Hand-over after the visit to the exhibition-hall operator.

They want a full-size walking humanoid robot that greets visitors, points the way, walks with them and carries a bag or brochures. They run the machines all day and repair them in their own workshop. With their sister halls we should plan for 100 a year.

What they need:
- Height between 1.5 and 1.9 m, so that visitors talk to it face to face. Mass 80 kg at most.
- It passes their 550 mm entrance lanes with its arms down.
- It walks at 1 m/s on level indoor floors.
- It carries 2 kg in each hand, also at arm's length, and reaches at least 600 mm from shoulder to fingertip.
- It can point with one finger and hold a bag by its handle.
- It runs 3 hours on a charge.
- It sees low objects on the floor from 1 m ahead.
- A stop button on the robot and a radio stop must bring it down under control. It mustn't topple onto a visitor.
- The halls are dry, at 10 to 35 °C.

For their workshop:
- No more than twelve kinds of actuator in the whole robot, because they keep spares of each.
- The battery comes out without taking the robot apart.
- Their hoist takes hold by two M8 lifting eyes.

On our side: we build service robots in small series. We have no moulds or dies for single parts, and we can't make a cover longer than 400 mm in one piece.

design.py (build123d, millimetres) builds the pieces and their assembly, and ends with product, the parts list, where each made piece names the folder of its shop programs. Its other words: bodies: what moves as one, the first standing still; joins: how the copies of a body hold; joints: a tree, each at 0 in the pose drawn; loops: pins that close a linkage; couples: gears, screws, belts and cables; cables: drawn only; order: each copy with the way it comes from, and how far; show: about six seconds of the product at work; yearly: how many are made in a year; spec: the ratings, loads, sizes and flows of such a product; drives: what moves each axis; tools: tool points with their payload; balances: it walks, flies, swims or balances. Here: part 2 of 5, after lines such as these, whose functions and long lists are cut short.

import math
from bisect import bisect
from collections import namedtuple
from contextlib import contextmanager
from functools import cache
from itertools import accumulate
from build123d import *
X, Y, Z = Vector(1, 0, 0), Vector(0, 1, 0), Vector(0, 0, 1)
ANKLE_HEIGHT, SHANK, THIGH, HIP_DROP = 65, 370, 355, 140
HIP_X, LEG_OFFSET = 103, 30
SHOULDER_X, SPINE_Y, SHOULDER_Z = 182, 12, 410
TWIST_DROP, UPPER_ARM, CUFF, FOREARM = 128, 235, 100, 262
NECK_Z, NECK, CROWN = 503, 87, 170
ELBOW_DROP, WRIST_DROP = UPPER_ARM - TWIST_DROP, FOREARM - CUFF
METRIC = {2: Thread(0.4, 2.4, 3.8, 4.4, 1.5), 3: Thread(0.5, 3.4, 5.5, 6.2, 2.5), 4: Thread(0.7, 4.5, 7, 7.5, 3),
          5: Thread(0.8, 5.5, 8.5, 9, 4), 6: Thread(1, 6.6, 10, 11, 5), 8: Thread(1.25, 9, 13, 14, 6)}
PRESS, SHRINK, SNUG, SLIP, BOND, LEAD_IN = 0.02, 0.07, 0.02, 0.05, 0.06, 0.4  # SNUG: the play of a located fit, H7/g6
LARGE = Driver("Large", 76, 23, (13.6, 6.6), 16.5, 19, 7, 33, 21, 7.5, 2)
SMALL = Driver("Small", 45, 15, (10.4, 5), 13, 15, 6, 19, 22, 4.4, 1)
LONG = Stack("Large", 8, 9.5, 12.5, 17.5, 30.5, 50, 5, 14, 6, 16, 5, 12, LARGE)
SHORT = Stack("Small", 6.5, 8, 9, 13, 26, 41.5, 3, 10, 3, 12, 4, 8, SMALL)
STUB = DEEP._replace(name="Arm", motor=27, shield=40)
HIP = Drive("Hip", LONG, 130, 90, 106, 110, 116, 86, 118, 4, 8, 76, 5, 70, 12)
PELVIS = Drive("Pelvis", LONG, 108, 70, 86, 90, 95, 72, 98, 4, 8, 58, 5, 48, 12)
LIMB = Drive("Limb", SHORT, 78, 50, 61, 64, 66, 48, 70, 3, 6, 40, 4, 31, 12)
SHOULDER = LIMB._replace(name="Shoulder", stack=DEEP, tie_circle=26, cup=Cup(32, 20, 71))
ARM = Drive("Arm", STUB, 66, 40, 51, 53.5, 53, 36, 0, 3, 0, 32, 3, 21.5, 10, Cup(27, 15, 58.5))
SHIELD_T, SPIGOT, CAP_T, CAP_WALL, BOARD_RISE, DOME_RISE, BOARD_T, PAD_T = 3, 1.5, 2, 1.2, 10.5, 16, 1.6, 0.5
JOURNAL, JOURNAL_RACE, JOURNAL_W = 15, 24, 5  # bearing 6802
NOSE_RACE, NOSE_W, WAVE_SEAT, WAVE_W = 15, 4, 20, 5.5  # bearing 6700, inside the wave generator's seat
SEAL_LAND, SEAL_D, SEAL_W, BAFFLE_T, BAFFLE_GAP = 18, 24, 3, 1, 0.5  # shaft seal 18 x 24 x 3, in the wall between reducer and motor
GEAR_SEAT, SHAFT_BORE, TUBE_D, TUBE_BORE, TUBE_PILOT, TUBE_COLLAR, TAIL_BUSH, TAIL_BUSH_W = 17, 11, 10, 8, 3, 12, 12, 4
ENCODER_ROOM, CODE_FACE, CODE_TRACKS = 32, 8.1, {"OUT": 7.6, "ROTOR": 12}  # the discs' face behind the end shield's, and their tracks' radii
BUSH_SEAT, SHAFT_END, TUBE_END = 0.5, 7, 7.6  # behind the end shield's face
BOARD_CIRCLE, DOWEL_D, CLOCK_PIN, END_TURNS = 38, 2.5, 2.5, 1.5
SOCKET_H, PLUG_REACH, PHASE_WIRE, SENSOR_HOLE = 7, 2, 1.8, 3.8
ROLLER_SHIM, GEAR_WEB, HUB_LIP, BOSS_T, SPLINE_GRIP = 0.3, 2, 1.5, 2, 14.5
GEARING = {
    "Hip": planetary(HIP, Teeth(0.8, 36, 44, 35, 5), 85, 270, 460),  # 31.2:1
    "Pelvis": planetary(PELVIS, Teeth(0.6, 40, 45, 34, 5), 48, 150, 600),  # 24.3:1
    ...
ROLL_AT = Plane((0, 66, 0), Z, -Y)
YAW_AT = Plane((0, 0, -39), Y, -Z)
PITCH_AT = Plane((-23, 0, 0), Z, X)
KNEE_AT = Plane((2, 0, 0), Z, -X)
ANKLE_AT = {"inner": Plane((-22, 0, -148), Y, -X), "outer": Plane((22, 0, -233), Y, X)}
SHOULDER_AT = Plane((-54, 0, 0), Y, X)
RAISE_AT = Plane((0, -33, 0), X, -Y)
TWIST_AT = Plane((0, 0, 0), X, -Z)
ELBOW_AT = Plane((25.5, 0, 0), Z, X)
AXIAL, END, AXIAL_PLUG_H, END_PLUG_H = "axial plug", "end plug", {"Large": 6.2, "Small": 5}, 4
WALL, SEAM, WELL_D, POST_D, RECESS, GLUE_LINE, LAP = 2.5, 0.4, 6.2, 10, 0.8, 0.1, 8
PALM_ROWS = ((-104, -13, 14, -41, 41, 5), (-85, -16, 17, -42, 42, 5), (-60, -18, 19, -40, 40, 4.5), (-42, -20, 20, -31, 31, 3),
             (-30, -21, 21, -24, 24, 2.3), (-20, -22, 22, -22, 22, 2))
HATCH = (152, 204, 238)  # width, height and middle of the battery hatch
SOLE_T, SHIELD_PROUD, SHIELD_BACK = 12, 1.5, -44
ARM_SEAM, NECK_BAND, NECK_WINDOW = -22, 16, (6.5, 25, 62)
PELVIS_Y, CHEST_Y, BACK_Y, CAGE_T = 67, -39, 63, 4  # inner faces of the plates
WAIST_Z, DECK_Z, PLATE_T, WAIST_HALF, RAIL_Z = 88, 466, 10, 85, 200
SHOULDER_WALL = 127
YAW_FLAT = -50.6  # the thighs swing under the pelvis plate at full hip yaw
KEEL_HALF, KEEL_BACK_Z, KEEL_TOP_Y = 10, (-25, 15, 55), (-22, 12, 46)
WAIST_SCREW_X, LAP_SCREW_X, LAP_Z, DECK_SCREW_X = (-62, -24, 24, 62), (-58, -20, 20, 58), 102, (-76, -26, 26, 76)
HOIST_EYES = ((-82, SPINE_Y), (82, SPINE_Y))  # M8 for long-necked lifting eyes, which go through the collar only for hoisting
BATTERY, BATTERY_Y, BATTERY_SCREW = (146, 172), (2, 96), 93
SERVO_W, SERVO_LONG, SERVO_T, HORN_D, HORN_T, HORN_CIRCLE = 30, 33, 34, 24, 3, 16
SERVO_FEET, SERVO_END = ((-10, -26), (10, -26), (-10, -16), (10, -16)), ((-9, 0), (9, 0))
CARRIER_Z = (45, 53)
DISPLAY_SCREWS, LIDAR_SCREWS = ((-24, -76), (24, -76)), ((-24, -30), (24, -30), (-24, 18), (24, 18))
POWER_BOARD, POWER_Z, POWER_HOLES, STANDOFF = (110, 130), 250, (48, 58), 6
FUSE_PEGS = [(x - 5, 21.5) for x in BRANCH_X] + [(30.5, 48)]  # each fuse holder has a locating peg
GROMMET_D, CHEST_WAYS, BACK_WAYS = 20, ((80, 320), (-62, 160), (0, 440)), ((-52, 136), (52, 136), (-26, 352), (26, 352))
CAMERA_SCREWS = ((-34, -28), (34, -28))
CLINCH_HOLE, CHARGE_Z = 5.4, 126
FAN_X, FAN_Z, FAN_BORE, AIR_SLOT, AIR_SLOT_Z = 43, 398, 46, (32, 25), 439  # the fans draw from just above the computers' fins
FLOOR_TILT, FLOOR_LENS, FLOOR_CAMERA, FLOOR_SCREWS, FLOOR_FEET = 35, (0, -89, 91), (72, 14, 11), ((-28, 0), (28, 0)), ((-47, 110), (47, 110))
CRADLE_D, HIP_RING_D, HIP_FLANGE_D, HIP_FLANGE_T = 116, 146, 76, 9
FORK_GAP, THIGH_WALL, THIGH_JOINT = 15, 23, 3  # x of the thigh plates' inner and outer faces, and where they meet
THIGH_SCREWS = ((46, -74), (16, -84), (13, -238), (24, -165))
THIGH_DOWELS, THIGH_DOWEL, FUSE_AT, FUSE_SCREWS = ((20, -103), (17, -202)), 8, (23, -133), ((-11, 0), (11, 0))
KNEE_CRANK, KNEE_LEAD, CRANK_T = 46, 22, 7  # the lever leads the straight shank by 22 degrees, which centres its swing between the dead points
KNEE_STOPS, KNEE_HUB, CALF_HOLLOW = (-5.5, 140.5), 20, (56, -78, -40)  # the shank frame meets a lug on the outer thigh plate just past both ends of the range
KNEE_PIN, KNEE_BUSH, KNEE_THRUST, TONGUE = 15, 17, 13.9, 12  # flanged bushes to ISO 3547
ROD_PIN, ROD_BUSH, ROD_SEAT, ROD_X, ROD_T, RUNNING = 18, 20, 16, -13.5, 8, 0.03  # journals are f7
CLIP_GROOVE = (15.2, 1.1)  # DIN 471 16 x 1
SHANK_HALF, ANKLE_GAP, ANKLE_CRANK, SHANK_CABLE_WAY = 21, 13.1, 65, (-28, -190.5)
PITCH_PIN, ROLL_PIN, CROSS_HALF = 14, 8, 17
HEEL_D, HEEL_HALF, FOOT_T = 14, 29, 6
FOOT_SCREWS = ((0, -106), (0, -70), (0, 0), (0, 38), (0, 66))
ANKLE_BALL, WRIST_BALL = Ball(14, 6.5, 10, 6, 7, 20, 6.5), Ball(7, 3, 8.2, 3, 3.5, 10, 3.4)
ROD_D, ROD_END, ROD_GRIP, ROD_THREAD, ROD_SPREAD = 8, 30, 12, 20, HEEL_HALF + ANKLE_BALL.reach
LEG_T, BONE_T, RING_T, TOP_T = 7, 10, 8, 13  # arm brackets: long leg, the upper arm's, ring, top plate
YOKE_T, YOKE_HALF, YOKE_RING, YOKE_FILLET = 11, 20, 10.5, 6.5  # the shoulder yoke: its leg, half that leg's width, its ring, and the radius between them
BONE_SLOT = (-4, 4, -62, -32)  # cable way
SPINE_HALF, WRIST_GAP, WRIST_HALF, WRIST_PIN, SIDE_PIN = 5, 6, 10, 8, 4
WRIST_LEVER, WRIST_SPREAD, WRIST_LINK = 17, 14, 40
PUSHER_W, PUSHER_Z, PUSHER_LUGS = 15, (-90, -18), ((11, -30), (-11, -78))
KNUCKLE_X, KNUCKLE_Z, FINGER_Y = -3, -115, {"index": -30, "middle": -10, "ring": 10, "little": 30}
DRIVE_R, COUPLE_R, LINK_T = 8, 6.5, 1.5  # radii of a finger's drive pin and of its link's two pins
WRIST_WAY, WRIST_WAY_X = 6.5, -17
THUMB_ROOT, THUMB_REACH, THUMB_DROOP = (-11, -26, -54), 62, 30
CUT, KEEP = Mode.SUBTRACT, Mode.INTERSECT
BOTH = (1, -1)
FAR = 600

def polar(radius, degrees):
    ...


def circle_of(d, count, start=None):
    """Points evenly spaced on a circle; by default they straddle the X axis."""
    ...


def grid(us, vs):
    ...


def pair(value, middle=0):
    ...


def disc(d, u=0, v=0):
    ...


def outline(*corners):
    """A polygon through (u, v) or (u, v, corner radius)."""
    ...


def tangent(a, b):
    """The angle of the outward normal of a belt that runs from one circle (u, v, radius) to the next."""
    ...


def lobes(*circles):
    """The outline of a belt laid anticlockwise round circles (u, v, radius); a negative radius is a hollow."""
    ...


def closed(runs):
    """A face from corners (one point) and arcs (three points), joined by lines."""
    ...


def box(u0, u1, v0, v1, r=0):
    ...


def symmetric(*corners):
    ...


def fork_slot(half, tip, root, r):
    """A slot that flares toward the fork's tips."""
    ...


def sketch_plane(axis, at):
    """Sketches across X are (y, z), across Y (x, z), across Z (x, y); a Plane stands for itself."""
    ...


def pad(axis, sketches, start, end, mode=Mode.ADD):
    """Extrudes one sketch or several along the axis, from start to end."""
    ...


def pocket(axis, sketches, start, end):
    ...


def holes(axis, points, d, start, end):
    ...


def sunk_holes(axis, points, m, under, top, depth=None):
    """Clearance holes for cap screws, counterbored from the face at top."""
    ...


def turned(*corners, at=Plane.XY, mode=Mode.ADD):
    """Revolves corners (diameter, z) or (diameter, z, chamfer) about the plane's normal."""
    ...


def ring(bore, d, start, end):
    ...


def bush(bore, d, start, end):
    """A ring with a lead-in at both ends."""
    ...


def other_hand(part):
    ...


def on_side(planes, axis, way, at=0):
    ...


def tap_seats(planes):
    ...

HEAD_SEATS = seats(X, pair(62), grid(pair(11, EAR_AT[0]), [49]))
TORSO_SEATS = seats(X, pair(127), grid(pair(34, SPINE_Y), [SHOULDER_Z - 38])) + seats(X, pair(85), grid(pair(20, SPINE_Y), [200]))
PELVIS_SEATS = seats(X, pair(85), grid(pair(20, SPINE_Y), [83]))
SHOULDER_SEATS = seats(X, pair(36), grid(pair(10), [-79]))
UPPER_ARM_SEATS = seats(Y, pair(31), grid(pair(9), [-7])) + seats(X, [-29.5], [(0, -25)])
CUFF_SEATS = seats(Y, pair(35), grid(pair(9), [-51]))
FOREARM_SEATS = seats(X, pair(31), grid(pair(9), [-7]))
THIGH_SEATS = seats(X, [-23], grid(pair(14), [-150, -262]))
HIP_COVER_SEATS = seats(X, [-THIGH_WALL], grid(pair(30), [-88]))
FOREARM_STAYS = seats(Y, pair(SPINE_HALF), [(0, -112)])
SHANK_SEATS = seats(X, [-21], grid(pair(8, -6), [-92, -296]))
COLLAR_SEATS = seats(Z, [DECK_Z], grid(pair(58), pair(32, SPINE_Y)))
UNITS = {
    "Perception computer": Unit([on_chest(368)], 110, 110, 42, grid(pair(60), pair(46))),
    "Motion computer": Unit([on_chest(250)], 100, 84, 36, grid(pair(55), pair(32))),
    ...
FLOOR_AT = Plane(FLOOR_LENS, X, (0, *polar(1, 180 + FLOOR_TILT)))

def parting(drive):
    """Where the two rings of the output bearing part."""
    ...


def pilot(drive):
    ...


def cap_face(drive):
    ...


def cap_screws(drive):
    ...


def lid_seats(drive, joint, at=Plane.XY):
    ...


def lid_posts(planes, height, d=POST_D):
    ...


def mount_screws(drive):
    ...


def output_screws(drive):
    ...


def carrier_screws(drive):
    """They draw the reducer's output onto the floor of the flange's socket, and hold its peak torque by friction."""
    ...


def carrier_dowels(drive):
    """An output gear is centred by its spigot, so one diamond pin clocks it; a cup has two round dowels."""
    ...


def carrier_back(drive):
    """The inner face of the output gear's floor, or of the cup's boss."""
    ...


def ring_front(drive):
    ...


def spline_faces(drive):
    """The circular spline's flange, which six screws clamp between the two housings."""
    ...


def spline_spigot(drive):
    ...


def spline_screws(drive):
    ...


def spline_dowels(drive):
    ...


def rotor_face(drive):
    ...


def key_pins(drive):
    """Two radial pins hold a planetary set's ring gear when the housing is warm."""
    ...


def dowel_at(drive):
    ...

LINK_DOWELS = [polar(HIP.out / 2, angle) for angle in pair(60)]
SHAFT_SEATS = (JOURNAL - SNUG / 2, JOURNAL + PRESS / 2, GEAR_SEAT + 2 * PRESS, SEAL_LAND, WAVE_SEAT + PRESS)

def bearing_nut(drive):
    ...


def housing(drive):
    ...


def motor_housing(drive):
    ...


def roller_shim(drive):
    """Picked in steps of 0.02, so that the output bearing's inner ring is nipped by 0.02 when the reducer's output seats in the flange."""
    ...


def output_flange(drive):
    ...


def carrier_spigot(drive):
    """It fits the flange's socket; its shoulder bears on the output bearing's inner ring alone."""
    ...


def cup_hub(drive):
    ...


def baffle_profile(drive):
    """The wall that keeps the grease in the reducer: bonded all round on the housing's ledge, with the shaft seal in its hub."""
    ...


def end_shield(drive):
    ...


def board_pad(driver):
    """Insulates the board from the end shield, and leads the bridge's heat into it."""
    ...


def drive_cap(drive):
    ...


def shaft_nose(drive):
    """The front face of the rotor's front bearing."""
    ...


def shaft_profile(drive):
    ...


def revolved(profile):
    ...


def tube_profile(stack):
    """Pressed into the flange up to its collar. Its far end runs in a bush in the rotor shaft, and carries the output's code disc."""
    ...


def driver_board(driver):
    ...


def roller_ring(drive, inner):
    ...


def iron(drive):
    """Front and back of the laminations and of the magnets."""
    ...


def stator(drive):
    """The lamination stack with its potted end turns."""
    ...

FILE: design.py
def rotor(drive):
    """The magnets' rim overhangs the shaft seal."""
    (front, back), web, hub, d = iron(drive), rotor_face(drive), 1 - drive.stack.shield, drive.gap - 1
    rim = max(d - 10, SEAL_D + 5)
    dish = ((rim, web - 3), (25, web - 3), (25, hub)) if d > 40 else ((rim, hub),)
    return revolved(((GEAR_SEAT, web), (rim, web), (rim, front), (d, front), (d, back), (rim, back), *dish, (GEAR_SEAT, hub)))


ROW_W, MESH_GAP, CUP_WALL = 5.2, 0.3, 0.25  # width of a row of teeth; gears are drawn just short of their pitch circles, without teeth


def ring_pitch(g):
    return g.size.module * (g.size.sun + 2 * g.size.first) if g.kind == "planetary" else round(2.54 * g.size, 1)


def ring_gear(kind):
    g = GEARING[kind]
    d, front, back = g.drive.ring + SHRINK, ring_front(g.drive), -g.drive.stack.motor
    teeth, relief = ring_pitch(g) + MESH_GAP, parting(g.drive) + 1.4
    with BuildPart() as piece:
        turned((relief, front), (d, front, 0.2), (d, back), (teeth, back), (teeth, back + ROW_W), (relief, back + ROW_W))
        for at in key_pins(g.drive):
            holes(at, [(0, 0)], g.drive.stack.key + SLIP, 0, 20)
    return piece.part


def output_gear(kind):
    """The cup with the inner teeth, and the stepped planets in it. Its floor holds the rotor's front bearing, and stands back from the output bearing's outer ring."""
    t, drive = GEARING[kind].size, GEARING[kind].drive
    s, floor, race, seat = drive.stack, carrier_back(drive), JOURNAL_RACE - PRESS / 2, shaft_nose(drive) - JOURNAL_W
    centres, teeth = circle_of(t.module * (t.sun + t.first), t.planets), t.module * (t.sun + t.first + t.second)
    d, rim, relief = teeth + 2.5 * t.module + 4, ROW_W + MESH_GAP - s.motor, -s.gear - 0.7
    with BuildPart() as piece:
        turned((race, -s.socket, 0.3), *carrier_spigot(drive), (parting(drive) - 1.5, relief), (d, relief), (d, rim), (teeth + MESH_GAP, rim), (teeth + MESH_GAP, floor),
               (21, floor), (21, seat), (race, seat))
        pad(Z, [disc(t.module * t.second - MESH_GAP, *p) for p in centres], floor - MESH_GAP, ROW_W - s.motor)
        pad(Z, [disc(t.module * t.first - MESH_GAP, *p) for p in centres], ROW_W - s.motor, 0.2 - s.motor)
        pad(Z, [disc(8, *p) for p in centres], floor, floor - MESH_GAP)
        holes(Z, carrier_screws(drive), s.tie, -s.socket, floor - MESH_GAP)
        holes(Z, carrier_dowels(drive), s.dowel + SNUG / 2, -s.socket, floor - MESH_GAP)
    return piece.part


def sun_gear(kind):
    t, s = GEARING[kind].size, GEARING[kind].drive.stack
    return bush(GEAR_SEAT, t.module * t.sun - MESH_GAP, -s.motor, -s.gear - GEAR_WEB - 0.5)


def circular_spline(kind):
    drive, teeth = GEARING[kind].drive, ring_pitch(GEARING[kind]) + MESH_GAP
    (front, back), nose, end, relief = spline_faces(drive), ring_front(drive), -drive.stack.motor, parting(drive) + 1.5
    fore, aft = drive.ring - SNUG, spline_spigot(drive) - SNUG
    with BuildPart() as piece:
        turned((relief, nose), (fore, nose, 0.3), (fore, front), (drive.d, front, 0.2), (drive.d, back, 0.2), (aft, back), (aft, end, 0.3), (teeth, end),
               (teeth, end + ROW_W), (relief, end + ROW_W))
        holes(Z, spline_screws(drive), METRIC[3].clear, front, back)
        holes(Z, spline_dowels(drive), drive.stack.dowel + SNUG, front, back)
    return piece.part


def flexspline(kind):
    """The short cup with the catalogue's boss; the diaphragm stands clear of the hub."""
    drive, d = GEARING[kind].drive, ring_pitch(GEARING[kind])
    (boss, bore, _), floor, end = drive.cup, carrier_back(drive), -drive.stack.motor
    foot, inside = floor + BOSS_T, d - 1.2
    skin, outside = foot - 0.6, inside + 2 * CUP_WALL
    with BuildPart() as piece:
        turned((bore, foot, 0.3), (boss, foot), (boss, skin), (outside, skin), (outside, end + ROW_W), (d, end + ROW_W), (d, end), (inside, end), (inside, skin - 0.2),
               (boss, skin - 0.2), (boss, floor), (bore, floor))
        holes(Z, carrier_screws(drive), METRIC[drive.stack.tie].clear, foot, floor)
        holes(Z, carrier_dowels(drive), drive.stack.dowel + SLIP, foot, floor)
    return piece.part


def wave_generator(kind):
    back = -GEARING[kind].drive.stack.motor
    return bush(WAVE_SEAT, ring_pitch(GEARING[kind]) - 1.2 - MESH_GAP, back, back + WAVE_W)


def plug(driver, height, axial=False):
    """It goes 5 deep over its socket, and two latches catch under the cap. An axial one reaches over to the drive's axis, at -Y, where it grips the cores;
    its sleeve leads them through the board into the cable tube."""
    collar, barb, latch, (w, h) = driver.window - 0.1, driver.window + 0.7, driver.window / 2 - 1, driver.socket
    with BuildPart() as piece:
        turned((0, -PLUG_REACH), (collar - 0.1, -PLUG_REACH), (barb, -CAP_WALL - 0.1), (barb, -CAP_WALL), (0, -CAP_WALL))
        pad(Z, box(-2, 2, -20, 20), -5, 0, KEEP)
        turned((0, -PLUG_REACH), (collar, -PLUG_REACH, 0.3), (collar, 0), (driver.plug_d, 0), (driver.plug_d, height, 0.5), (0, height))
        if axial:
            at, sleeve = Plane((0, -driver.socket_y, 0)), TUBE_BORE - 0.3
            pad(Z, lobes((0, 0, 6), (0, -driver.socket_y, 6)), 0, height)
            turned((0, -9), (sleeve, -9, 0.2), (sleeve, -CAP_WALL), (TUBE_D - 0.1, -CAP_WALL, 0.3), (TUBE_D - 0.1, 0), (0, 0), at=at)
            pocket(at, disc(sleeve - 1), -9, 0)
        pocket(Z, box(*pair(w / 2 + 0.1), *pair(h / 2 + 0.1)), -PLUG_REACH, BOARD_RISE + BOARD_T + SOCKET_H + 0.1 - DOME_RISE)
        for side in BOTH:
            pocket(Z, [box(-2.5, 2.5, side * (latch - 0.6), side * latch), *(box(x, 1.25 * x, side * latch, side * (latch + 3)) for x in pair(2))], -PLUG_REACH, height - 1)
            pocket(Z, box(-2, 2, side * collar / 2, side * (latch + 3)), 0, height - 1)
    return piece.part


def make_large_plug():
    return plug(LARGE, LARGE.plug_h)


def make_large_axial_plug():
    return plug(LARGE, AXIAL_PLUG_H["Large"], axial=True)


def make_small_plug():
    return plug(SMALL, SMALL.plug_h)


def make_small_axial_plug():
    return plug(SMALL, AXIAL_PLUG_H["Small"], axial=True)


def make_small_end_plug():
    return plug(SMALL, END_PLUG_H)


def make_blanking_plug():
    return revolved(((0, -2), (TUBE_D + 0.2, -2, LEAD_IN), (TUBE_D + 0.2, 0), (13, 0), (13, 1.2, 0.5), (0, 1.2)))


def make_large_board_pad():
    return board_pad(LARGE)


def make_small_board_pad():
    return board_pad(SMALL)


def make_rotor_code_ring():
    """A reflective disc on a dished hub, which fits the ground journal and seats on the rear bearing's inner ring."""
    bore, seat = SHAFT_SEATS[1] + SNUG, -JOURNAL_W
    return revolved(((bore, seat), (17.4, seat), (17.4, -5.4), (20, -5.4), (20, -6.3), (30, -6.3), (30, -CODE_FACE), (20, -CODE_FACE), (20, -6.8), (bore, -6.8)))


def make_output_code_ring():
    """It lies inside the rotor's disc, in the same plane. Its hub fits the ground cable tube and seats on that tube's end."""
    hub, nose, back, lip = TAIL_BUSH - 0.6, -5, -SHAFT_END - 0.4, TUBE_BORE + 0.4
    return revolved(((TUBE_D, nose, 0.2), (hub, nose), (hub, back), (19.4, back), (19.4, -CODE_FACE), (lip, -CODE_FACE), (lip, -TUBE_END), (TUBE_D, -TUBE_END)))


def make_tail_bush():
    return bush(TUBE_D + SNUG, TAIL_BUSH + 2 * PRESS, -BUSH_SEAT - TAIL_BUSH_W, -BUSH_SEAT)


def make_shaft_seal():
    """Its lip faces the grease, at z = 0."""
    d, lip = SEAL_D + 0.1, SEAL_LAND - 0.1
    return revolved(((d - 2, 0), (d, 0, 0.3), (d, -SEAL_W), (lip + 1.2, -SEAL_W), (lip, -0.8), (lip + 1, -0.5), (lip + 2.2, -2), (d - 2, -2)))


def make_nose_bearing_inner():
    return ring(TUBE_D, 12.4, -NOSE_W, 0)


def make_nose_bearing_outer():
    return ring(12.6, NOSE_RACE, -NOSE_W, 0)


def make_rotor_bearing_inner():
    return ring(JOURNAL, 17.9, 0, JOURNAL_W)


def make_rotor_bearing_outer():
    return ring(18.1, JOURNAL_RACE, 0, JOURNAL_W)


def make_hip_housing():
    return housing(HIP)


def make_hip_flange():
    return output_flange(HIP)


def make_hip_end_shield():
    return end_shield(HIP)


def make_hip_drive_cap():
    return drive_cap(HIP)


def make_hip_roller_inner():
    return roller_ring(HIP, True)


def make_hip_roller_outer():
    return roller_ring(HIP, False)


def make_hip_stator():
    return stator(HIP)


def make_hip_rotor():
    return rotor(HIP)


def make_pelvis_housing():
    return housing(PELVIS)


def make_pelvis_flange():
    return output_flange(PELVIS)


def make_pelvis_end_shield():
    return end_shield(PELVIS)


def make_pelvis_drive_cap():
    return drive_cap(PELVIS)


def make_pelvis_roller_inner():
    return roller_ring(PELVIS, True)


def make_pelvis_roller_outer():
    return roller_ring(PELVIS, False)


def make_pelvis_stator():
    return stator(PELVIS)


def make_pelvis_rotor():
    return rotor(PELVIS)


def make_limb_housing():
    return housing(LIMB)


def make_limb_flange():
    return output_flange(LIMB)


def make_limb_end_shield():
    return end_shield(LIMB)


def make_limb_drive_cap():
    return drive_cap(LIMB)


def make_limb_roller_inner():
    return roller_ring(LIMB, True)


def make_limb_roller_outer():
    return roller_ring(LIMB, False)


def make_limb_stator():
    return stator(LIMB)


def make_limb_rotor():
    return rotor(LIMB)


def make_arm_housing():
    return housing(ARM)


def make_arm_flange():
    return output_flange(ARM)


def make_arm_end_shield():
    return end_shield(ARM)


def make_arm_drive_cap():
    return drive_cap(ARM)


def make_arm_roller_inner():
    return roller_ring(ARM, True)


def make_arm_roller_outer():
    return roller_ring(ARM, False)


def make_arm_stator():
    return stator(ARM)


def make_arm_rotor():
    return rotor(ARM)


def make_large_rotor_shaft():
    return revolved(shaft_profile(HIP))


def make_large_cable_tube():
    return revolved(tube_profile(LONG))


def make_large_driver():
    return driver_board(LARGE)


def make_small_rotor_shaft():
    return revolved(shaft_profile(LIMB))


def make_small_cable_tube():
    return revolved(tube_profile(SHORT))


def make_small_driver():
    return driver_board(SMALL)


def make_arm_rotor_shaft():
    return revolved(shaft_profile(ARM))


def make_arm_cable_tube():
    return revolved(tube_profile(STUB))


def make_hip_bearing_nut():
    return bearing_nut(HIP)


def make_pelvis_bearing_nut():
    return bearing_nut(PELVIS)


def make_hip_roller_shim():
    return roller_shim(HIP)


def make_hip_baffle():
    return revolved(baffle_profile(HIP))


def make_pelvis_roller_shim():
    return roller_shim(PELVIS)


def make_pelvis_baffle():
    return revolved(baffle_profile(PELVIS))


def make_limb_roller_shim():
    return roller_shim(LIMB)


def make_limb_baffle():
    return revolved(baffle_profile(LIMB))


def make_arm_roller_shim():
    return roller_shim(ARM)


def make_arm_baffle():
    return revolved(baffle_profile(ARM))


def make_limb_bearing_nut():
    return bearing_nut(LIMB)


def make_arm_bearing_nut():
    return bearing_nut(ARM)


def make_shoulder_motor_housing():
    return motor_housing(SHOULDER)


def make_shoulder_cup_hub():
    return cup_hub(SHOULDER)


def make_arm_motor_housing():
    return motor_housing(ARM)


def make_arm_cup_hub():
    return cup_hub(ARM)


def make_shoulder_housing():
    return housing(SHOULDER)


def make_shoulder_flange():
    return output_flange(SHOULDER)


def make_shoulder_rotor_shaft():
    return revolved(shaft_profile(SHOULDER))


def make_shoulder_stator():
    return stator(SHOULDER)


def make_shoulder_rotor():
    return rotor(SHOULDER)


def make_hip_ring_gear():
    return ring_gear("Hip")


def make_hip_output_gear():
    return output_gear("Hip")


def make_hip_sun_gear():
    return sun_gear("Hip")


def make_pelvis_ring_gear():
    return ring_gear("Pelvis")


def make_pelvis_output_gear():
    return output_gear("Pelvis")


def make_pelvis_sun_gear():
    return sun_gear("Pelvis")


def make_roll_ring_gear():
    return ring_gear("Roll")


def make_roll_output_gear():
    return output_gear("Roll")


def make_roll_sun_gear():
    return sun_gear("Roll")


def make_ankle_ring_gear():
    return ring_gear("Ankle")


def make_ankle_output_gear():
    return output_gear("Ankle")


def make_ankle_sun_gear():
    return sun_gear("Ankle")


def make_shoulder_circular_spline():
    return circular_spline("Shoulder")


def make_shoulder_flexspline():
    return flexspline("Shoulder")


def make_shoulder_wave_generator():
    return wave_generator("Shoulder")


def make_arm_circular_spline():
    return circular_spline("Arm")


def make_arm_flexspline():
    return flexspline("Arm")


def make_arm_wave_generator():
    return wave_generator("Arm")


# ================================================================ faces that take a drive
def on_output(drive, at, thick, sink=None, either_side=False):
    """Pilot bore, dowel holes and screw holes of a link on a drive's output flange."""
    holes(at, [(0, 0)], TUBE_D + SLIP, 0, thick)
    if drive == HIP:
        holes(at, LINK_DOWELS, drive.stack.dowel + PRESS, 0, thick)
    holes(at, circle_of(drive.out, 2, 0) if either_side else [dowel_at(drive)], DOWEL_D + SLIP, 0, min(thick, 9))
    if sink:
        sunk_holes(at, output_screws(drive), drive.out_m, 0, thick, sink)
    else:
        holes(at, output_screws(drive), METRIC[drive.out_m].clear, 0, thick)


def on_nose(drive, at, cup=0):
    """Pilot bore and counterbored holes of a plate on a drive's mounting face, and a cup round its housing."""
    face = -drive.stack.face
    holes(at, [(0, 0)], pilot(drive), face, -1)
    sunk_holes(at, mount_screws(drive), drive.mount_m, face, -1)
    if cup:
        holes(at, [(0, 0)], drive.d + 0.4, face, face - cup)


def on_tail(drive, at, thick):
    """Pilot bore and holes of a ring on a drive's cap."""
    holes(at, [(0, 0)], pilot(drive), cap_face(drive), cap_face(drive) - thick)
    holes(at, cap_screws(drive), METRIC[3].clear, cap_face(drive), cap_face(drive) - thick)


def root(half, face, way, r):
    """Circles for lobes: the filleted root of a leg that stands on a face (1) or hangs under it (-1)."""
    side = [(half + r, face + way * r, -r), (half + r - 1, face - way * 1.1, 1)]
    return [(-way * u, v, radius) for u, v, radius in side] + [(way * u, v, radius) for u, v, radius in reversed(side)]


def end_plate(sketch, face, way, thick, r):
    """The plate at a leg's root; the fillets end at its outline."""
    pocket(Z, (disc(FAR) - sketch).faces(), face - way * thick, face + way * r)
    pad(Z, sketch, face - way * thick, face)


def shifted(at, x=0, y=0, z=0):
    return Plane(at.origin + Vector(x, y, z), at.x_dir, at.z_dir)


def tap_units(*names, depth):
    for name in names:
        for at in UNITS[name].at:
            holes(at, UNITS[name].screws, 3, 0, -depth)


# ================================================================ pelvis, cage and neck
WAIST_SCREWS = grid(WAIST_SCREW_X, [WAIST_Z - PLATE_T / 2])
RAIL_SCREWS = grid(pair(WAIST_HALF - 6), pair(6, RAIL_Z))
WALL_SCREWS = grid(pair(SHOULDER_WALL - PLATE_T / 2), pair(18, SHOULDER_Z - 6))
DECK_SCREWS = grid(DECK_SCREW_X, [DECK_Z - PLATE_T / 2])
CAGE_SCREWS = RAIL_SCREWS + WALL_SCREWS + DECK_SCREWS
POWER_SCREWS = grid(pair(POWER_HOLES[0]), pair(POWER_HOLES[1]))


def tap_cage_edges(points):
    holes(Y, points, 4, CHEST_Y, CHEST_Y + 11)
    holes(Y, points, 4, BACK_Y, BACK_Y - 11)


def make_pelvis_plate():
    with BuildPart() as piece:
        pad(Y, lobes((HIP_X, 0, 60), (96, 84, -23), (62, 104, 8), (-62, 104, 8), (-96, 84, -23), (-HIP_X, 0, 60), (0, -130, -82)), PELVIS_Y, PELVIS_Y + 20)
        pocket(Y, box(-FAR, FAR, 64, FAR), PELVIS_Y + PLATE_T, FAR)
        pocket(Y, box(-FAR, FAR, -FAR, YAW_FLAT), 0, FAR)
        for x in pair(HIP_X):
            on_nose(PELVIS, shifted(ROLL_AT, x), 20)
            pocket(Y, box(*pair(30, x), -FAR, 0), ROLL_AT.origin.Y + LONG.face, FAR)
        holes(Y, WAIST_SCREWS, METRIC[5].clear, 0, FAR)
        sunk_holes(Y, grid([0], KEEL_BACK_Z), 6, PELVIS_Y, PELVIS_Y + 20, 10)
        holes(Y, grid(LAP_SCREW_X, [LAP_Z]), 5, 0, FAR)
    return piece.part


def make_keel():
    top = WAIST_Z - PLATE_T
    with BuildPart() as piece:
        pad(X, outline((PELVIS_Y, -34), (PELVIS_Y, top), (CHEST_Y, top), (CHEST_Y, 8, 20), (44, -34, 20)), -KEEL_HALF, KEEL_HALF)
        holes(Y, grid([0], KEEL_BACK_Z), 6, PELVIS_Y, PELVIS_Y - 15)
        holes(Z, grid([0], KEEL_TOP_Y), 6, top, top - 15)
        tap_units("Inertial sensor", depth=8)
    return piece.part


def make_waist_plate():
    with BuildPart() as piece:
        pad(Z, box(-WAIST_HALF, WAIST_HALF, CHEST_Y, PELVIS_Y, 4), WAIST_Z - PLATE_T, WAIST_Z)
        holes(Z, grid([0], KEEL_TOP_Y), METRIC[6].clear, 0, FAR)
        holes(Y, WAIST_SCREWS, 5, PELVIS_Y, PELVIS_Y - 13)
        holes(Y, WAIST_SCREWS, 4, CHEST_Y, CHEST_Y + 11)
        tap_units("Contactor", "Converter", depth=PLATE_T)
        tap_seats(PELVIS_SEATS)
    return piece.part


def cage_plate(y, bottom):
    waist, chest = WAIST_HALF - SEAM, SHOULDER_WALL - SEAM  # the covers' posts slide past
    pad(Y, symmetric((waist, bottom, 4), (waist, 215, 40), (chest, 350, 20), (chest, 378, 0), (chest + 2, 381, 0), (chest + 2, 438, 6), (92, DECK_Z, 4)), y, y + CAGE_T)
    holes(Y, CAGE_SCREWS, METRIC[4].clear, -FAR, FAR)


def air_slot(grow=0):
    return box(*pair(AIR_SLOT[0] / 2 + grow), *pair(AIR_SLOT[1] / 2 + grow, AIR_SLOT_Z), 6 + grow)


def make_air_duct():
    """From a slot in the chest plate to a fan; its spigots stand in the two plates."""
    front, back = CHEST_Y, BACK_Y
    mouth = lambda grow: box(*pair(FAN_BORE / 2 + grow), *pair(FAN_BORE / 2 + grow, FAN_Z), FAN_BORE / 2 + grow - 0.5)
    with BuildPart() as piece:
        for grow, spigot, mode in ((0.8, -0.2, Mode.ADD), (-1.5, -1.4, CUT)):
            loft([sketch_plane(Y, front)[0] * air_slot(grow), sketch_plane(Y, back)[0] * mouth(grow)], ruled=True, mode=mode)
            pad(Y, air_slot(spigot), front - 3, front, mode)
            pad(Y, disc(FAN_BORE + 2 * spigot, 0, FAN_Z), back, back + 3, mode)
    return piece.part


def make_camera_bracket():
    (w, h, depth), plate = FLOOR_CAMERA, CHEST_Y - CAGE_T
    top, tip, knee, heel = (tuple(FLOOR_AT.from_local_coords((0, v, -z)))[1:] for v, z in ((h / 2, depth + 3), (h / 2, depth), (-h / 2, depth), (-h / 2 + 2, depth + 3)))
    with BuildPart() as piece:
        pad(X, outline(top, tip, knee, (plate, knee[1]), (plate, heel[1]), heel), *pair(w / 2))
        pad(Y, box(-52, 52, knee[1], FLOOR_FEET[0][1] + 5, 3), plate - 4, plate)
        holes(Y, FLOOR_FEET, METRIC[3].clear, plate - 4, plate)
        holes(FLOOR_AT, FLOOR_SCREWS, METRIC[3].clear, -depth - 3, -depth)
    return piece.part


def make_chest_plate():
    with BuildPart() as piece:
        cage_plate(CHEST_Y - CAGE_T, WAIST_Z - PLATE_T - 2)
        holes(Y, WAIST_SCREWS, METRIC[4].clear, -FAR, FAR)
        holes(Y, [(x, z + POWER_Z) for x, z in POWER_SCREWS], 3, -FAR, FAR)
        holes(Y, CHEST_WAYS, GROMMET_D, -FAR, FAR)
        pocket(Y, [Pos(x, 0) * air_slot() for x in pair(FAN_X)], -FAR, FAR)
        holes(Y, FLOOR_FEET, 3, -FAR, FAR)
        tap_units("Perception computer", "Motion computer", "Speaker", "Battery socket", "Brake chopper", "Safety relay", depth=CAGE_T)
    return piece.part


def make_back_plate():
    with BuildPart() as piece:
        cage_plate(BACK_Y, WAIST_Z + 2)
        pocket(Y, battery_section(0.5), -FAR, FAR)
        holes(Y, grid(LAP_SCREW_X, [LAP_Z]), METRIC[5].clear, -FAR, FAR)
        holes(Y, grid([0], pair(BATTERY_SCREW, HATCH[2])), CLINCH_HOLE, -FAR, FAR)
        holes(Y, [(0, CHARGE_Z)], 12, -FAR, FAR)  # cable way
        holes(Y, grid(pair(FAN_X), [FAN_Z]), FAN_BORE, -FAR, FAR)
        holes(Y, BACK_WAYS, GROMMET_D, -FAR, FAR)
        tap_units("Fan", "Stop button", "Stop receiver", "Rear camera", "Charge panel", depth=CAGE_T)
    return piece.part


def make_power_board():
    with BuildPart() as piece:
        pad(Z, box(*pair(POWER_BOARD[0] / 2), *pair(POWER_BOARD[1] / 2)), 0, BOARD_T)
        holes(Z, POWER_SCREWS, 3.2, 0, BOARD_T)
        holes(Z, FUSE_PEGS, 2.4, 0, BOARD_T)
    return piece.part

def make_battery_rail():
    with BuildPart() as piece:
        pad(X, box(CHEST_Y, BACK_Y, *pair(12, RAIL_Z)), BATTERY[0] / 2 - 5, WAIST_HALF)
        tap_cage_edges(RAIL_SCREWS[2:])
        tap_seats(on_side(on_side(TORSO_SEATS, X, 1), Z, -1, 300))
    return piece.part


def make_shoulder_wall():
    with BuildPart() as piece:
        pad(X, box(CHEST_Y, BACK_Y, SHOULDER_Z - 48, SHOULDER_Z + 45, 12), SHOULDER_WALL - PLATE_T, SHOULDER_WALL)
        on_nose(LIMB, shifted(SHOULDER_AT, SHOULDER_X, SPINE_Y, SHOULDER_Z), PLATE_T)
        holes(X, [(s.origin.Y, s.origin.Z) for s in on_side(on_side(TORSO_SEATS, X, 1), Z, 1, 300)], 3, 0, FAR)
        tap_cage_edges(WALL_SCREWS[2:])
    return piece.part


def make_neck_deck():
    with BuildPart() as piece:
        pad(Z, box(-92, 92, CHEST_Y, BACK_Y, 6), DECK_Z - PLATE_T, DECK_Z)
        holes(Z, [(0, SPINE_Y + 3)], HORN_D + 8, 0, FAR)
        holes(Z, [(0, SPINE_Y + 33)], 16, 0, FAR)  # cable way
        holes(Z, [(x, y + SPINE_Y) for x, y in SERVO_FEET], METRIC[3].clear, 0, FAR)
        holes(Z, HOIST_EYES, 8, 0, FAR)
        holes(Z, [(s.origin.X, s.origin.Y) for s in COLLAR_SEATS] + list(CAMERA_SCREWS), 3, 0, FAR)
        tap_cage_edges(DECK_SCREWS)
    return piece.part


FORK_PROFILE = ((0, 0), (86, 0), (86, 4), (72, 14), (68, 26), (68, NECK + 14), (0, NECK + 14))
FORK_FLOOR, FORK_HALF = 17, SERVO_T / 2 + HORN_T


def make_neck_fork():
    with BuildPart() as piece:
        turned(*FORK_PROFILE)
        pocket(Y, box(-FORK_HALF, FORK_HALF, FORK_FLOOR, 200, 7), -FAR, FAR)
        for side in BOTH:
            pocket(X, outline((side * 60, FORK_FLOOR), (side * 14, FORK_FLOOR, 12), (side * 14, NECK + 6), (side * 4, NECK + 16), (side * 60, NECK + 16)), -FAR, FAR)
            sunk_holes(X, [(y, z + NECK) for y, z in circle_of(HORN_CIRCLE, 4)], 3, 0, side * 36, 9)
        pocket(X, box(*pair(NECK_WINDOW[0]), *NECK_WINDOW[1:], NECK_WINDOW[0] - 0.1), -FAR, FAR)
        holes(Z, circle_of(HORN_CIRCLE, 4), METRIC[3].clear, 0, FORK_FLOOR)
        holes(Z, [(0, 26)], 10.5, 0, FORK_FLOOR)  # cable way
    return piece.part


def make_head_carrier():
    with BuildPart() as piece:
        pad(Z, symmetric((32, -84, 5), (62, -36, 5), (62, 12, 5), (32, 30, 5)), *CARRIER_Z)
        pad(Z, box(-16, 16, -14, 14, 4), SERVO_LONG, CARRIER_Z[0])
        sunk_holes(Z, SERVO_END, 3, SERVO_LONG, CARRIER_Z[1], 9)
        holes(Z, DISPLAY_SCREWS + LIDAR_SCREWS, METRIC[3].clear, *CARRIER_Z)
        tap_seats(HEAD_SEATS)
    return piece.part


# ================================================================ legs
PITCH_IN_HIP = shifted(PITCH_AT, LEG_OFFSET, 0, -HIP_DROP)
LEVER_AT = polar(KNEE_CRANK, 90 + KNEE_LEAD)
LEVER_EYE, KNEE_EYE = (*LEVER_AT, 14), (0, 0, KNEE_HUB)
FUSE_SEAT = Plane((THIGH_WALL, *FUSE_AT), Y, X)


def make_hip_cradle():
    back, under = ROLL_AT.origin.Y, YAW_AT.origin.Z + 1
    with BuildPart() as piece:
        pad(Z, lobes((0, 0, CRADLE_D / 2), (37, back - 2, 1), (-37, back - 2, 1)), under, -6)
        pocket(Z, box(-FAR, FAR, -FAR, 8), under + 7, 0)
        pad(Y, closed([[Vector(38, under)], [Vector(38, 0), Vector(0, 38), Vector(-38, 0)], [Vector(-38, under)]]), back - HIP_FLANGE_T, back)
        on_nose(PELVIS, YAW_AT, 40)
        on_output(PELVIS, ROLL_AT, 30, 26)
    return piece.part


def make_hip_ring():
    x, top = PITCH_IN_HIP.origin.X, YAW_AT.origin.Z
    with BuildPart() as piece:
        pad(X, lobes((0, -HIP_DROP, HIP_RING_D / 2), *root(23, top - HIP_FLANGE_T, -1, 13.5)), x - 14, x - 1)
        pad(YAW_AT, disc(HIP_FLANGE_D), 0, HIP_FLANGE_T)
        on_nose(HIP, PITCH_IN_HIP, 10)
        on_output(PELVIS, YAW_AT, HIP_FLANGE_T, either_side=True)
    return piece.part


def thigh_outline():
    return lobes((0, 0, 69), (0, -THIGH, 21), (321, 80 - THIGH, -300))


def knee_seat():
    holes(X, [(0, -THIGH)], KNEE_BUSH, -FAR, FAR)


def knee_room():
    """Where the shank swings in the outer thigh plate. It leaves a lug: the lever lands on its front face, the shank's back on its rear face."""
    front, rear = tangent(KNEE_EYE, LEVER_EYE) + KNEE_STOPS[0], tangent(CALF_HOLLOW, KNEE_EYE) + KNEE_STOPS[1]
    on_face = lambda normal, z: ((KNEE_HUB - polar(z, normal)[1]) / polar(1, normal)[0], z)
    tip, roof = polar(KNEE_HUB / polar(1, (rear - front) / 2)[0], (front + rear) / 2), KNEE_CRANK + LEVER_EYE[2] + 2
    return Pos(0, -THIGH) * outline((-80, roof), (*on_face(front, roof), 8.5), (*tip, 1), on_face(rear, roof), (80, -80), (-80, -80))


@cache
def make_left_inner_thigh_plate():
    with BuildPart() as piece:
        pad(X, thigh_outline(), -THIGH_WALL, -FORK_GAP)
        pad(X, lobes(*((y, z, 8) for y, z in THIGH_SCREWS[:3])), -FORK_GAP, THIGH_JOINT)
        on_output(HIP, PITCH_AT, THIGH_WALL - FORK_GAP, 5)
        knee_seat()
        holes(X, [(0, 0)], ROD_BUSH, -FAR, FAR)  # the knee crank's second bearing
        holes(X, THIGH_DOWELS, THIGH_DOWEL - PRESS, -FAR, FAR)
        holes(X, THIGH_SCREWS, 6, THIGH_JOINT, THIGH_JOINT - 16)
        tap_seats(THIGH_SEATS + HIP_COVER_SEATS)
    return piece.part


def make_right_inner_thigh_plate():
    return other_hand(make_left_inner_thigh_plate())


@cache
def make_left_outer_thigh_plate():
    with BuildPart() as piece:
        pad(X, thigh_outline(), THIGH_JOINT, THIGH_WALL)
        pocket(X, knee_room(), 0, FORK_GAP)
        pocket(X, lobes((-42, -84, 9), (-14, -270, 9), (-6, -88, 9)), THIGH_JOINT + 6, FAR)
        on_nose(HIP, KNEE_AT, 20)
        knee_seat()
        sunk_holes(X, THIGH_SCREWS, 6, THIGH_JOINT, THIGH_WALL, 7)
        holes(X, THIGH_DOWELS, THIGH_DOWEL + PRESS, -FAR, FAR)
        holes(FUSE_SEAT, FUSE_SCREWS, 3, 0, -9)
    return piece.part


def make_right_outer_thigh_plate():
    return other_hand(make_left_outer_thigh_plate())


CRANK_PIN_END, JOURNAL_END = (KNEE_AT.origin.X - 0.5 + x for x in (FORK_GAP, THIGH_WALL))
JOURNAL_START = CRANK_PIN_END + 0.2  # the grinding wheel passes over the crank pin
CRANK_SLEEVE_PROFILE = ((KNEE_PIN + BOND, CRANK_T, 0.3), (ROD_PIN - RUNNING, CRANK_T), (ROD_PIN - RUNNING, CRANK_PIN_END, 0.3), (KNEE_PIN + BOND, CRANK_PIN_END))


def make_crank_sleeve():
    """Hardened and ground, and bonded on the crank pin: the rod's bush runs on it."""
    return revolved(CRANK_SLEEVE_PROFILE)


def make_knee_crank(ground=True):
    """One piece with its crank pin and with a hollow journal, which runs in the inner thigh plate: the rod pulls between two bearings."""
    neck = ROD_PIN + 0.2
    with BuildPart() as piece:
        pad(Z, lobes((0, 0, 46), (KNEE_CRANK, 0, 16)), 0, CRANK_T)
        pad(Z, disc(KNEE_PIN, KNEE_CRANK), CRANK_T, CRANK_PIN_END)
        pad(Z, disc(neck), CRANK_T, JOURNAL_START)
        pad(Z, disc(ROD_PIN - RUNNING if ground else neck), JOURNAL_START, JOURNAL_END)
        on_output(HIP, Plane.XY, CRANK_T, 5)
        holes(Z, [(0, 0)], TUBE_D + SLIP, 0, JOURNAL_END)
        holes(Z, [(0, 0)], TUBE_D + 1, JOURNAL_END - TUBE_PILOT, JOURNAL_END)
    return piece.part


def make_knee_rod():
    """Wide in the middle against buckling; two hollows pass the crank's journal and the knee pin at the ends of the swing."""
    with BuildPart() as piece:
        pad(Z, lobes((0, 0, 14), (THIGH / 2, 384, 400), (THIGH - 24, -26.3, -20), (THIGH, 0, 14), (THIGH - 44, 43.8, -40), (THIGH / 2, -384, 400), (44, 43.6, -40)),
            *pair(ROD_T / 2))
        holes(Z, [(0, 0), (THIGH, 0)], ROD_BUSH, -FAR, FAR)
    return piece.part


ROD_PIN_CLIP = TONGUE - ROD_X  # the pin is pressed through the whole lever, up to its shoulder, and clipped behind it
ROD_PIN_PROFILE = ((0, -1.3), (23, -1.3, 0.3), (23, -0.1), (ROD_PIN - RUNNING, -0.1), (ROD_PIN - RUNNING, ROD_T + 0.5, 0.3), (ROD_SEAT + 2 * PRESS, ROD_T + 0.5),
                   (ROD_SEAT + 2 * PRESS, ROD_PIN_CLIP + 2.6, LEAD_IN), (0, ROD_PIN_CLIP + 2.6))
KNEE_PIN_PROFILE = ((0, -THIGH_WALL), (KNEE_PIN - 0.03, -THIGH_WALL, LEAD_IN), (KNEE_PIN - 0.03, -KNEE_THRUST), (18, -KNEE_THRUST), (18, -5), (KNEE_PIN + 0.04, -5),
                    (KNEE_PIN + 0.04, TONGUE), (KNEE_PIN - 0.03, TONGUE + 1), (KNEE_PIN - 0.03, THIGH_WALL, LEAD_IN), (0, THIGH_WALL))


def pin_profile(d, half):
    return (0, -half), (d, -half, LEAD_IN), (d, half, LEAD_IN), (0, half)


ANKLE_PIN_PROFILE, HEEL_PROFILE, WRIST_PIN_PROFILE = pin_profile(PITCH_PIN - 0.04, SHANK_HALF), pin_profile(HEEL_D + 0.04, HEEL_HALF), pin_profile(WRIST_PIN - 0.04, WRIST_HALF)


def make_rod_pin():
    with BuildPart() as piece:
        turned(*ROD_PIN_PROFILE)
        add(ring(CLIP_GROOVE[0], ROD_BUSH, ROD_PIN_CLIP, ROD_PIN_CLIP + CLIP_GROOVE[1]), mode=CUT)
    return piece.part


def make_knee_pin():
    return revolved(KNEE_PIN_PROFILE)


def make_knee_shim():
    """Picked by thickness, to set the knee's end play."""
    return ring(KNEE_PIN + 0.1, 21, TONGUE, KNEE_THRUST)


@cache
def make_left_shank_frame():
    upper, lower = (at.origin.Z for at in ANKLE_AT.values())
    with BuildPart() as piece:
        pad(X, lobes(LEVER_EYE, (-18, 0, 22), (-58, -88, -30), (0, upper, 43), (0, lower, 43), (-49, lower - 62, -28), (-9, lower - 72, 12),
                     (-44, 22 - SHANK, -30), (0, -SHANK, 14), (44, lower - 66, -30), (0, lower, 43), (0, upper, 43), CALF_HOLLOW, KNEE_EYE),
            -SHANK_HALF, SHANK_HALF)
        for side in BOTH:
            pocket(X, box(-FAR, FAR, -84, FAR), side * TONGUE, side * FAR)
        pocket(X, outline((-80, 22), (-14, 22, 6), (-14, -14, 9), (80, -20), (80, 80), (-80, 80)), -FAR, -5)  # the knee rod swings here
        pocket(Y, fork_slot(ANKLE_GAP, -SHANK - 14, 36 - SHANK, 6.5), -FAR, FAR)
        for at in ANKLE_AT.values():
            on_nose(LIMB, at, 50)
        for at, d in (((0, 0), KNEE_PIN), (LEVER_AT, ROD_SEAT), ((0, -SHANK), PITCH_PIN + 2), (SHANK_CABLE_WAY, 16)):
            holes(X, [at], d, -FAR, FAR)
        tap_seats(SHANK_SEATS)
    return piece.part


def make_right_shank_frame():
    return other_hand(make_left_shank_frame())


def make_ankle_crank():
    with BuildPart() as piece:
        pad(Z, lobes((0, 0, 26), (42, -39, -30), (ANKLE_CRANK, 0, 8), (42, 39, -30)), 0, CRANK_T)
        on_output(LIMB, Plane.XY, CRANK_T, 4)
        holes(Z, [(ANKLE_CRANK, 0)], ANKLE_BALL.m, 0, CRANK_T)
    return piece.part


def rod_length(which):
    return SHANK + ANKLE_AT[which].origin.Z - 2 * (ROD_END - ROD_GRIP)


def make_inner_ankle_rod():
    return revolved(pin_profile(ROD_D, rod_length("inner") / 2))


def make_outer_ankle_rod():
    return revolved(pin_profile(ROD_D, rod_length("outer") / 2))


def make_ankle_cross():
    with BuildPart() as piece:
        pad(X, box(-CROSS_HALF, CROSS_HALF, -12, 12, 4), 0.1 - ANKLE_GAP, ANKLE_GAP - 0.1)
        holes(X, [(0, 0)], PITCH_PIN, -FAR, FAR)
        holes(Y, [(0, 0)], ROLL_PIN - PRESS, -FAR, FAR)
    return piece.part


def make_ankle_pin():
    with BuildPart() as piece:
        turned(*ANKLE_PIN_PROFILE)
        holes(X, [(0, 0)], ROLL_PIN + 0.1, -FAR, FAR)  # the roll pin passes through and locks it
    return piece.part


def make_ankle_block():
    """Its keel carries the foot plate out to the ball of the foot."""
    floor, lug = SOLE_T + FOOT_T - ANKLE_HEIGHT, CROSS_HALF + 0.1
    with BuildPart() as piece:
        pad(X, outline((-114, floor), (ANKLE_CRANK + 12, floor), (ANKLE_CRANK + 12, 12, 11), (ANKLE_CRANK - 12, 12, 11), (ANKLE_CRANK - 12, -18, 9), (lug + 10, -18, 9),
                       (lug + 10, 10, 3), (lug, 10), (lug, -30, 6.5), (-lug, -30, 6.5), (-lug, 10), (-lug - 10, 10, 3), (-lug - 10, -27, 9), (-114, -34, 4)), -12, 12)
        holes(Y, [(0, 0)], ROLL_PIN + 2, -lug - 10, lug + 10)
        holes(X, [(ANKLE_CRANK, 0)], HEEL_D, -FAR, FAR)
        holes(Z, FOOT_SCREWS[:2], 5, floor, 0)
        holes(Z, FOOT_SCREWS[2:], 5, floor, floor + 13)
    return piece.part


def make_heel_shaft():
    with BuildPart() as piece:
        turned(*HEEL_PROFILE)
        for side in BOTH:
            holes(Z, [(0, 0)], ANKLE_BALL.m, side * HEEL_HALF, side * (HEEL_HALF - 12))
    return piece.part


def make_foot_plate():
    with BuildPart() as piece:
        pad(Z, sole_outline(-11), 0, FOOT_T)
        holes(Z, FOOT_SCREWS, 6.2, 0, FOOT_T)
    return piece.part


# ================================================================ arms
TWIST_IN_SHOULDER, ELBOW_IN_ARM, TWIST_IN_CUFF = shifted(TWIST_AT, z=-TWIST_DROP), shifted(ELBOW_AT, z=-ELBOW_DROP), shifted(TWIST_AT, z=-CUFF)


def flatted(d, half, axis):
    """A disc with two flats across the axis, for the covers' posts."""
    return (disc(d) & (box(-half, half, -d, d) if axis == X else box(-d, d, -half, half))).face()


def make_shoulder_bracket():
    x, y = SHOULDER_AT.origin.X, RAISE_AT.origin.Y
    with BuildPart() as piece:
        pad(Y, lobes((0, 0, 40), (x + 1, 26, 1), (x + 1, -26, 1)), y + 1, y + SHORT.face)
        pad(X, closed([[Vector(y + 1, -27)], [Vector(0, -27), Vector(27, 0), Vector(0, 27)], [Vector(y + 1, 27)]]), x, x + TOP_T)
        on_nose(LIMB, RAISE_AT)
        on_output(LIMB, SHOULDER_AT, TOP_T, 5)
        pocket(X, box(0, 40, -3.5, 3.5), x, x + TOP_T)  # cable way
    return piece.part


@cache
def make_left_shoulder_hood():
    """Covers the roll drive's plugs; open below for the cables."""
    with BuildPart() as piece:
        turned((LIMB.d + 0.2, -8), (81, -8), (81, -56), (73, -76, 1), (0, -76), (0, -74.5), (70.5, -74.5), (LIMB.d + 0.2, -55.5))
        pocket(Z, outline((0, 0), (60, -10), (60, -60), (-60, -60), (-60, 60), (-52, 60)), 0, -74.5)
        lid_posts(lid_seats(LIMB, "shoulder roll"), 8, 8.8)
    return piece.part


def make_right_shoulder_hood():
    return other_hand(make_left_shoulder_hood())


def make_shoulder_yoke():
    y, top = RAISE_AT.origin.Y, YOKE_RING - TWIST_DROP - cap_face(ARM)
    with BuildPart() as piece:
        pad(Y, lobes((0, 0, 31), *root(YOKE_HALF, top, 1, 10.5)), y - YOKE_T, y + YOKE_FILLET)
        pocket(X, outline((y, FAR), (y, top, YOKE_FILLET), (FAR, top), (FAR, FAR)), -FAR, FAR)
        end_plate(symmetric((YOKE_HALF + 2, y - YOKE_T, 2), (36, -20, 8), (36, 20, 8), (18, 38, 8)), top, 1, YOKE_RING, 10.5)
        on_output(LIMB, RAISE_AT, YOKE_T, 4, either_side=True)
        on_tail(ARM, TWIST_IN_SHOULDER, YOKE_RING)
        tap_seats(SHOULDER_SEATS)
    return piece.part


def make_elbow_bracket():
    x = ELBOW_AT.origin.X + cap_face(ARM)
    with BuildPart() as piece:
        pad(X, lobes((0, -ELBOW_DROP, 35), (28, 37 - ELBOW_DROP, -10), *root(18, -TOP_T, -1, 8.5), (-28, 37 - ELBOW_DROP, -10)), x - BONE_T, x)
        end_plate(flatted(71, 31, Y), -TOP_T, -1, TOP_T, 8.5)
        on_output(ARM, TWIST_AT, TOP_T)
        on_tail(ARM, ELBOW_IN_ARM, BONE_T)
        sunk_holes(ELBOW_IN_ARM, cap_screws(ARM), 3, cap_face(ARM), cap_face(ARM) - BONE_T, 4)
        tap_seats(UPPER_ARM_SEATS)
        pocket(X, box(*BONE_SLOT, 3.5), -FAR, FAR)
    return piece.part


def make_cuff_yoke():
    x, under = ELBOW_AT.origin.X, -CUFF - cap_face(ARM)
    with BuildPart() as piece:
        pad(X, lobes((0, 0, 24), *root(16, under + RING_T, 1, 8.5)), x, x + LEG_T)
        end_plate(symmetric((16, -35, 6), (x + LEG_T, -19, 3), (x + LEG_T, 19, 3), (16, 35, 6)), under + RING_T, 1, RING_T, 8.5)
        on_output(ARM, ELBOW_AT, LEG_T, 3)
        on_tail(ARM, TWIST_IN_CUFF, RING_T)
        tap_seats(CUFF_SEATS)
    return piece.part


def make_forearm_frame():
    z = -WRIST_DROP
    with BuildPart() as piece:
        pad(Z, flatted(68, 31, X), -TOP_T, 0)
        pad(Y, outline((-31, -1), (-31, -TOP_T), (-24, -TOP_T, 6.5), (-24, -70, 20), (-7, z + 30, 20), (-7, z + 10), (7, z + 10), (7, -86, 7), (31, -86, 3), (31, -1)), -SPINE_HALF, SPINE_HALF)
        pad(Y, closed([[Vector(-7, z + 26)], [Vector(-7, z), Vector(0, z - 7), Vector(7, z)], [Vector(7, z + 26)]]), -WRIST_HALF, WRIST_HALF)
        pocket(X, fork_slot(WRIST_GAP, z - 7, z + 19, 4.5), -FAR, FAR)
        pocket(Y, box(-15, 1, -50, -TOP_T - 2, 6.5), -FAR, FAR)
        holes(Z, [(0, 0)], 7.5, 0, -24)  # cable way
        on_output(ARM, TWIST_AT, TOP_T)
        holes(Y, [(0, z)], WRIST_PIN + 2, -FAR, FAR)
        holes(Y, [(WRIST_LEVER + side * x, height) for x, height in PUSHER_LUGS for side in BOTH], 3, -FAR, FAR)
        tap_seats(FOREARM_SEATS + FOREARM_STAYS)
    return piece.part


def make_wrist_cross():
    with BuildPart() as piece:
        pad(Y, box(-7, 7, -6, 6, 2), 0.1 - WRIST_GAP, WRIST_GAP - 0.1)
        holes(Y, [(0, 0)], WRIST_PIN, -FAR, FAR)
        holes(X, [(0, 0)], SIDE_PIN - PRESS, -FAR, FAR)
    return piece.part


def make_wrist_pin():
    with BuildPart() as piece:
        turned(*WRIST_PIN_PROFILE)
        holes(X, [(0, 0)], SIDE_PIN + 0.1, -FAR, FAR)
    return piece.part


HAND_SCREWS, HAND_FACE, HAND_T = circle_of(31.5, 4), PALM_ROWS[-1][0], 4  # four M4 on the bolt circle of ISO 9409-1-31.5, which itself takes M5


def make_wrist_plate():
    top, boss = HAND_FACE + HAND_T, WRIST_SPREAD - WRIST_BALL.reach
    with BuildPart() as piece:
        pad(Z, disc(45), HAND_FACE, top)
        pad(Z, [box(-12, -7.1, -4, 4), outline((7.1, -4), (14, -boss), (21, -boss), (21, boss), (14, boss), (7.1, 4))], top, 4)
        holes(X, [(0, 0)], SIDE_PIN + SLIP, -FAR, FAR)
        holes(Y, [(WRIST_LEVER, 0)], WRIST_BALL.m, -FAR, FAR)
        holes(Z, HAND_SCREWS, METRIC[4].clear, HAND_FACE, top)
        holes(Z, [(WRIST_WAY_X, 0)], WRIST_WAY, HAND_FACE, top)  # cable way
    return piece.part


# ================================================================ hands
# A finger points along -Z from its knuckle, its back is +X, and it curls about +Y.
KNUCKLES = {finger: Plane((KNUCKLE_X, y, KNUCKLE_Z), X, Z) for finger, y in FINGER_Y.items()}
THUMB_AT = Plane(Vector(0, *polar(THUMB_REACH, 180 + THUMB_DROOP)), Vector(0, *polar(1, 90 + THUMB_DROOP)), Vector(0, *polar(1, THUMB_DROOP)))
DRIVE_PIN, ANCHOR_PIN, TIP_PIN = polar(DRIVE_R, 45), polar(COUPLE_R, 135), polar(COUPLE_R, 45)
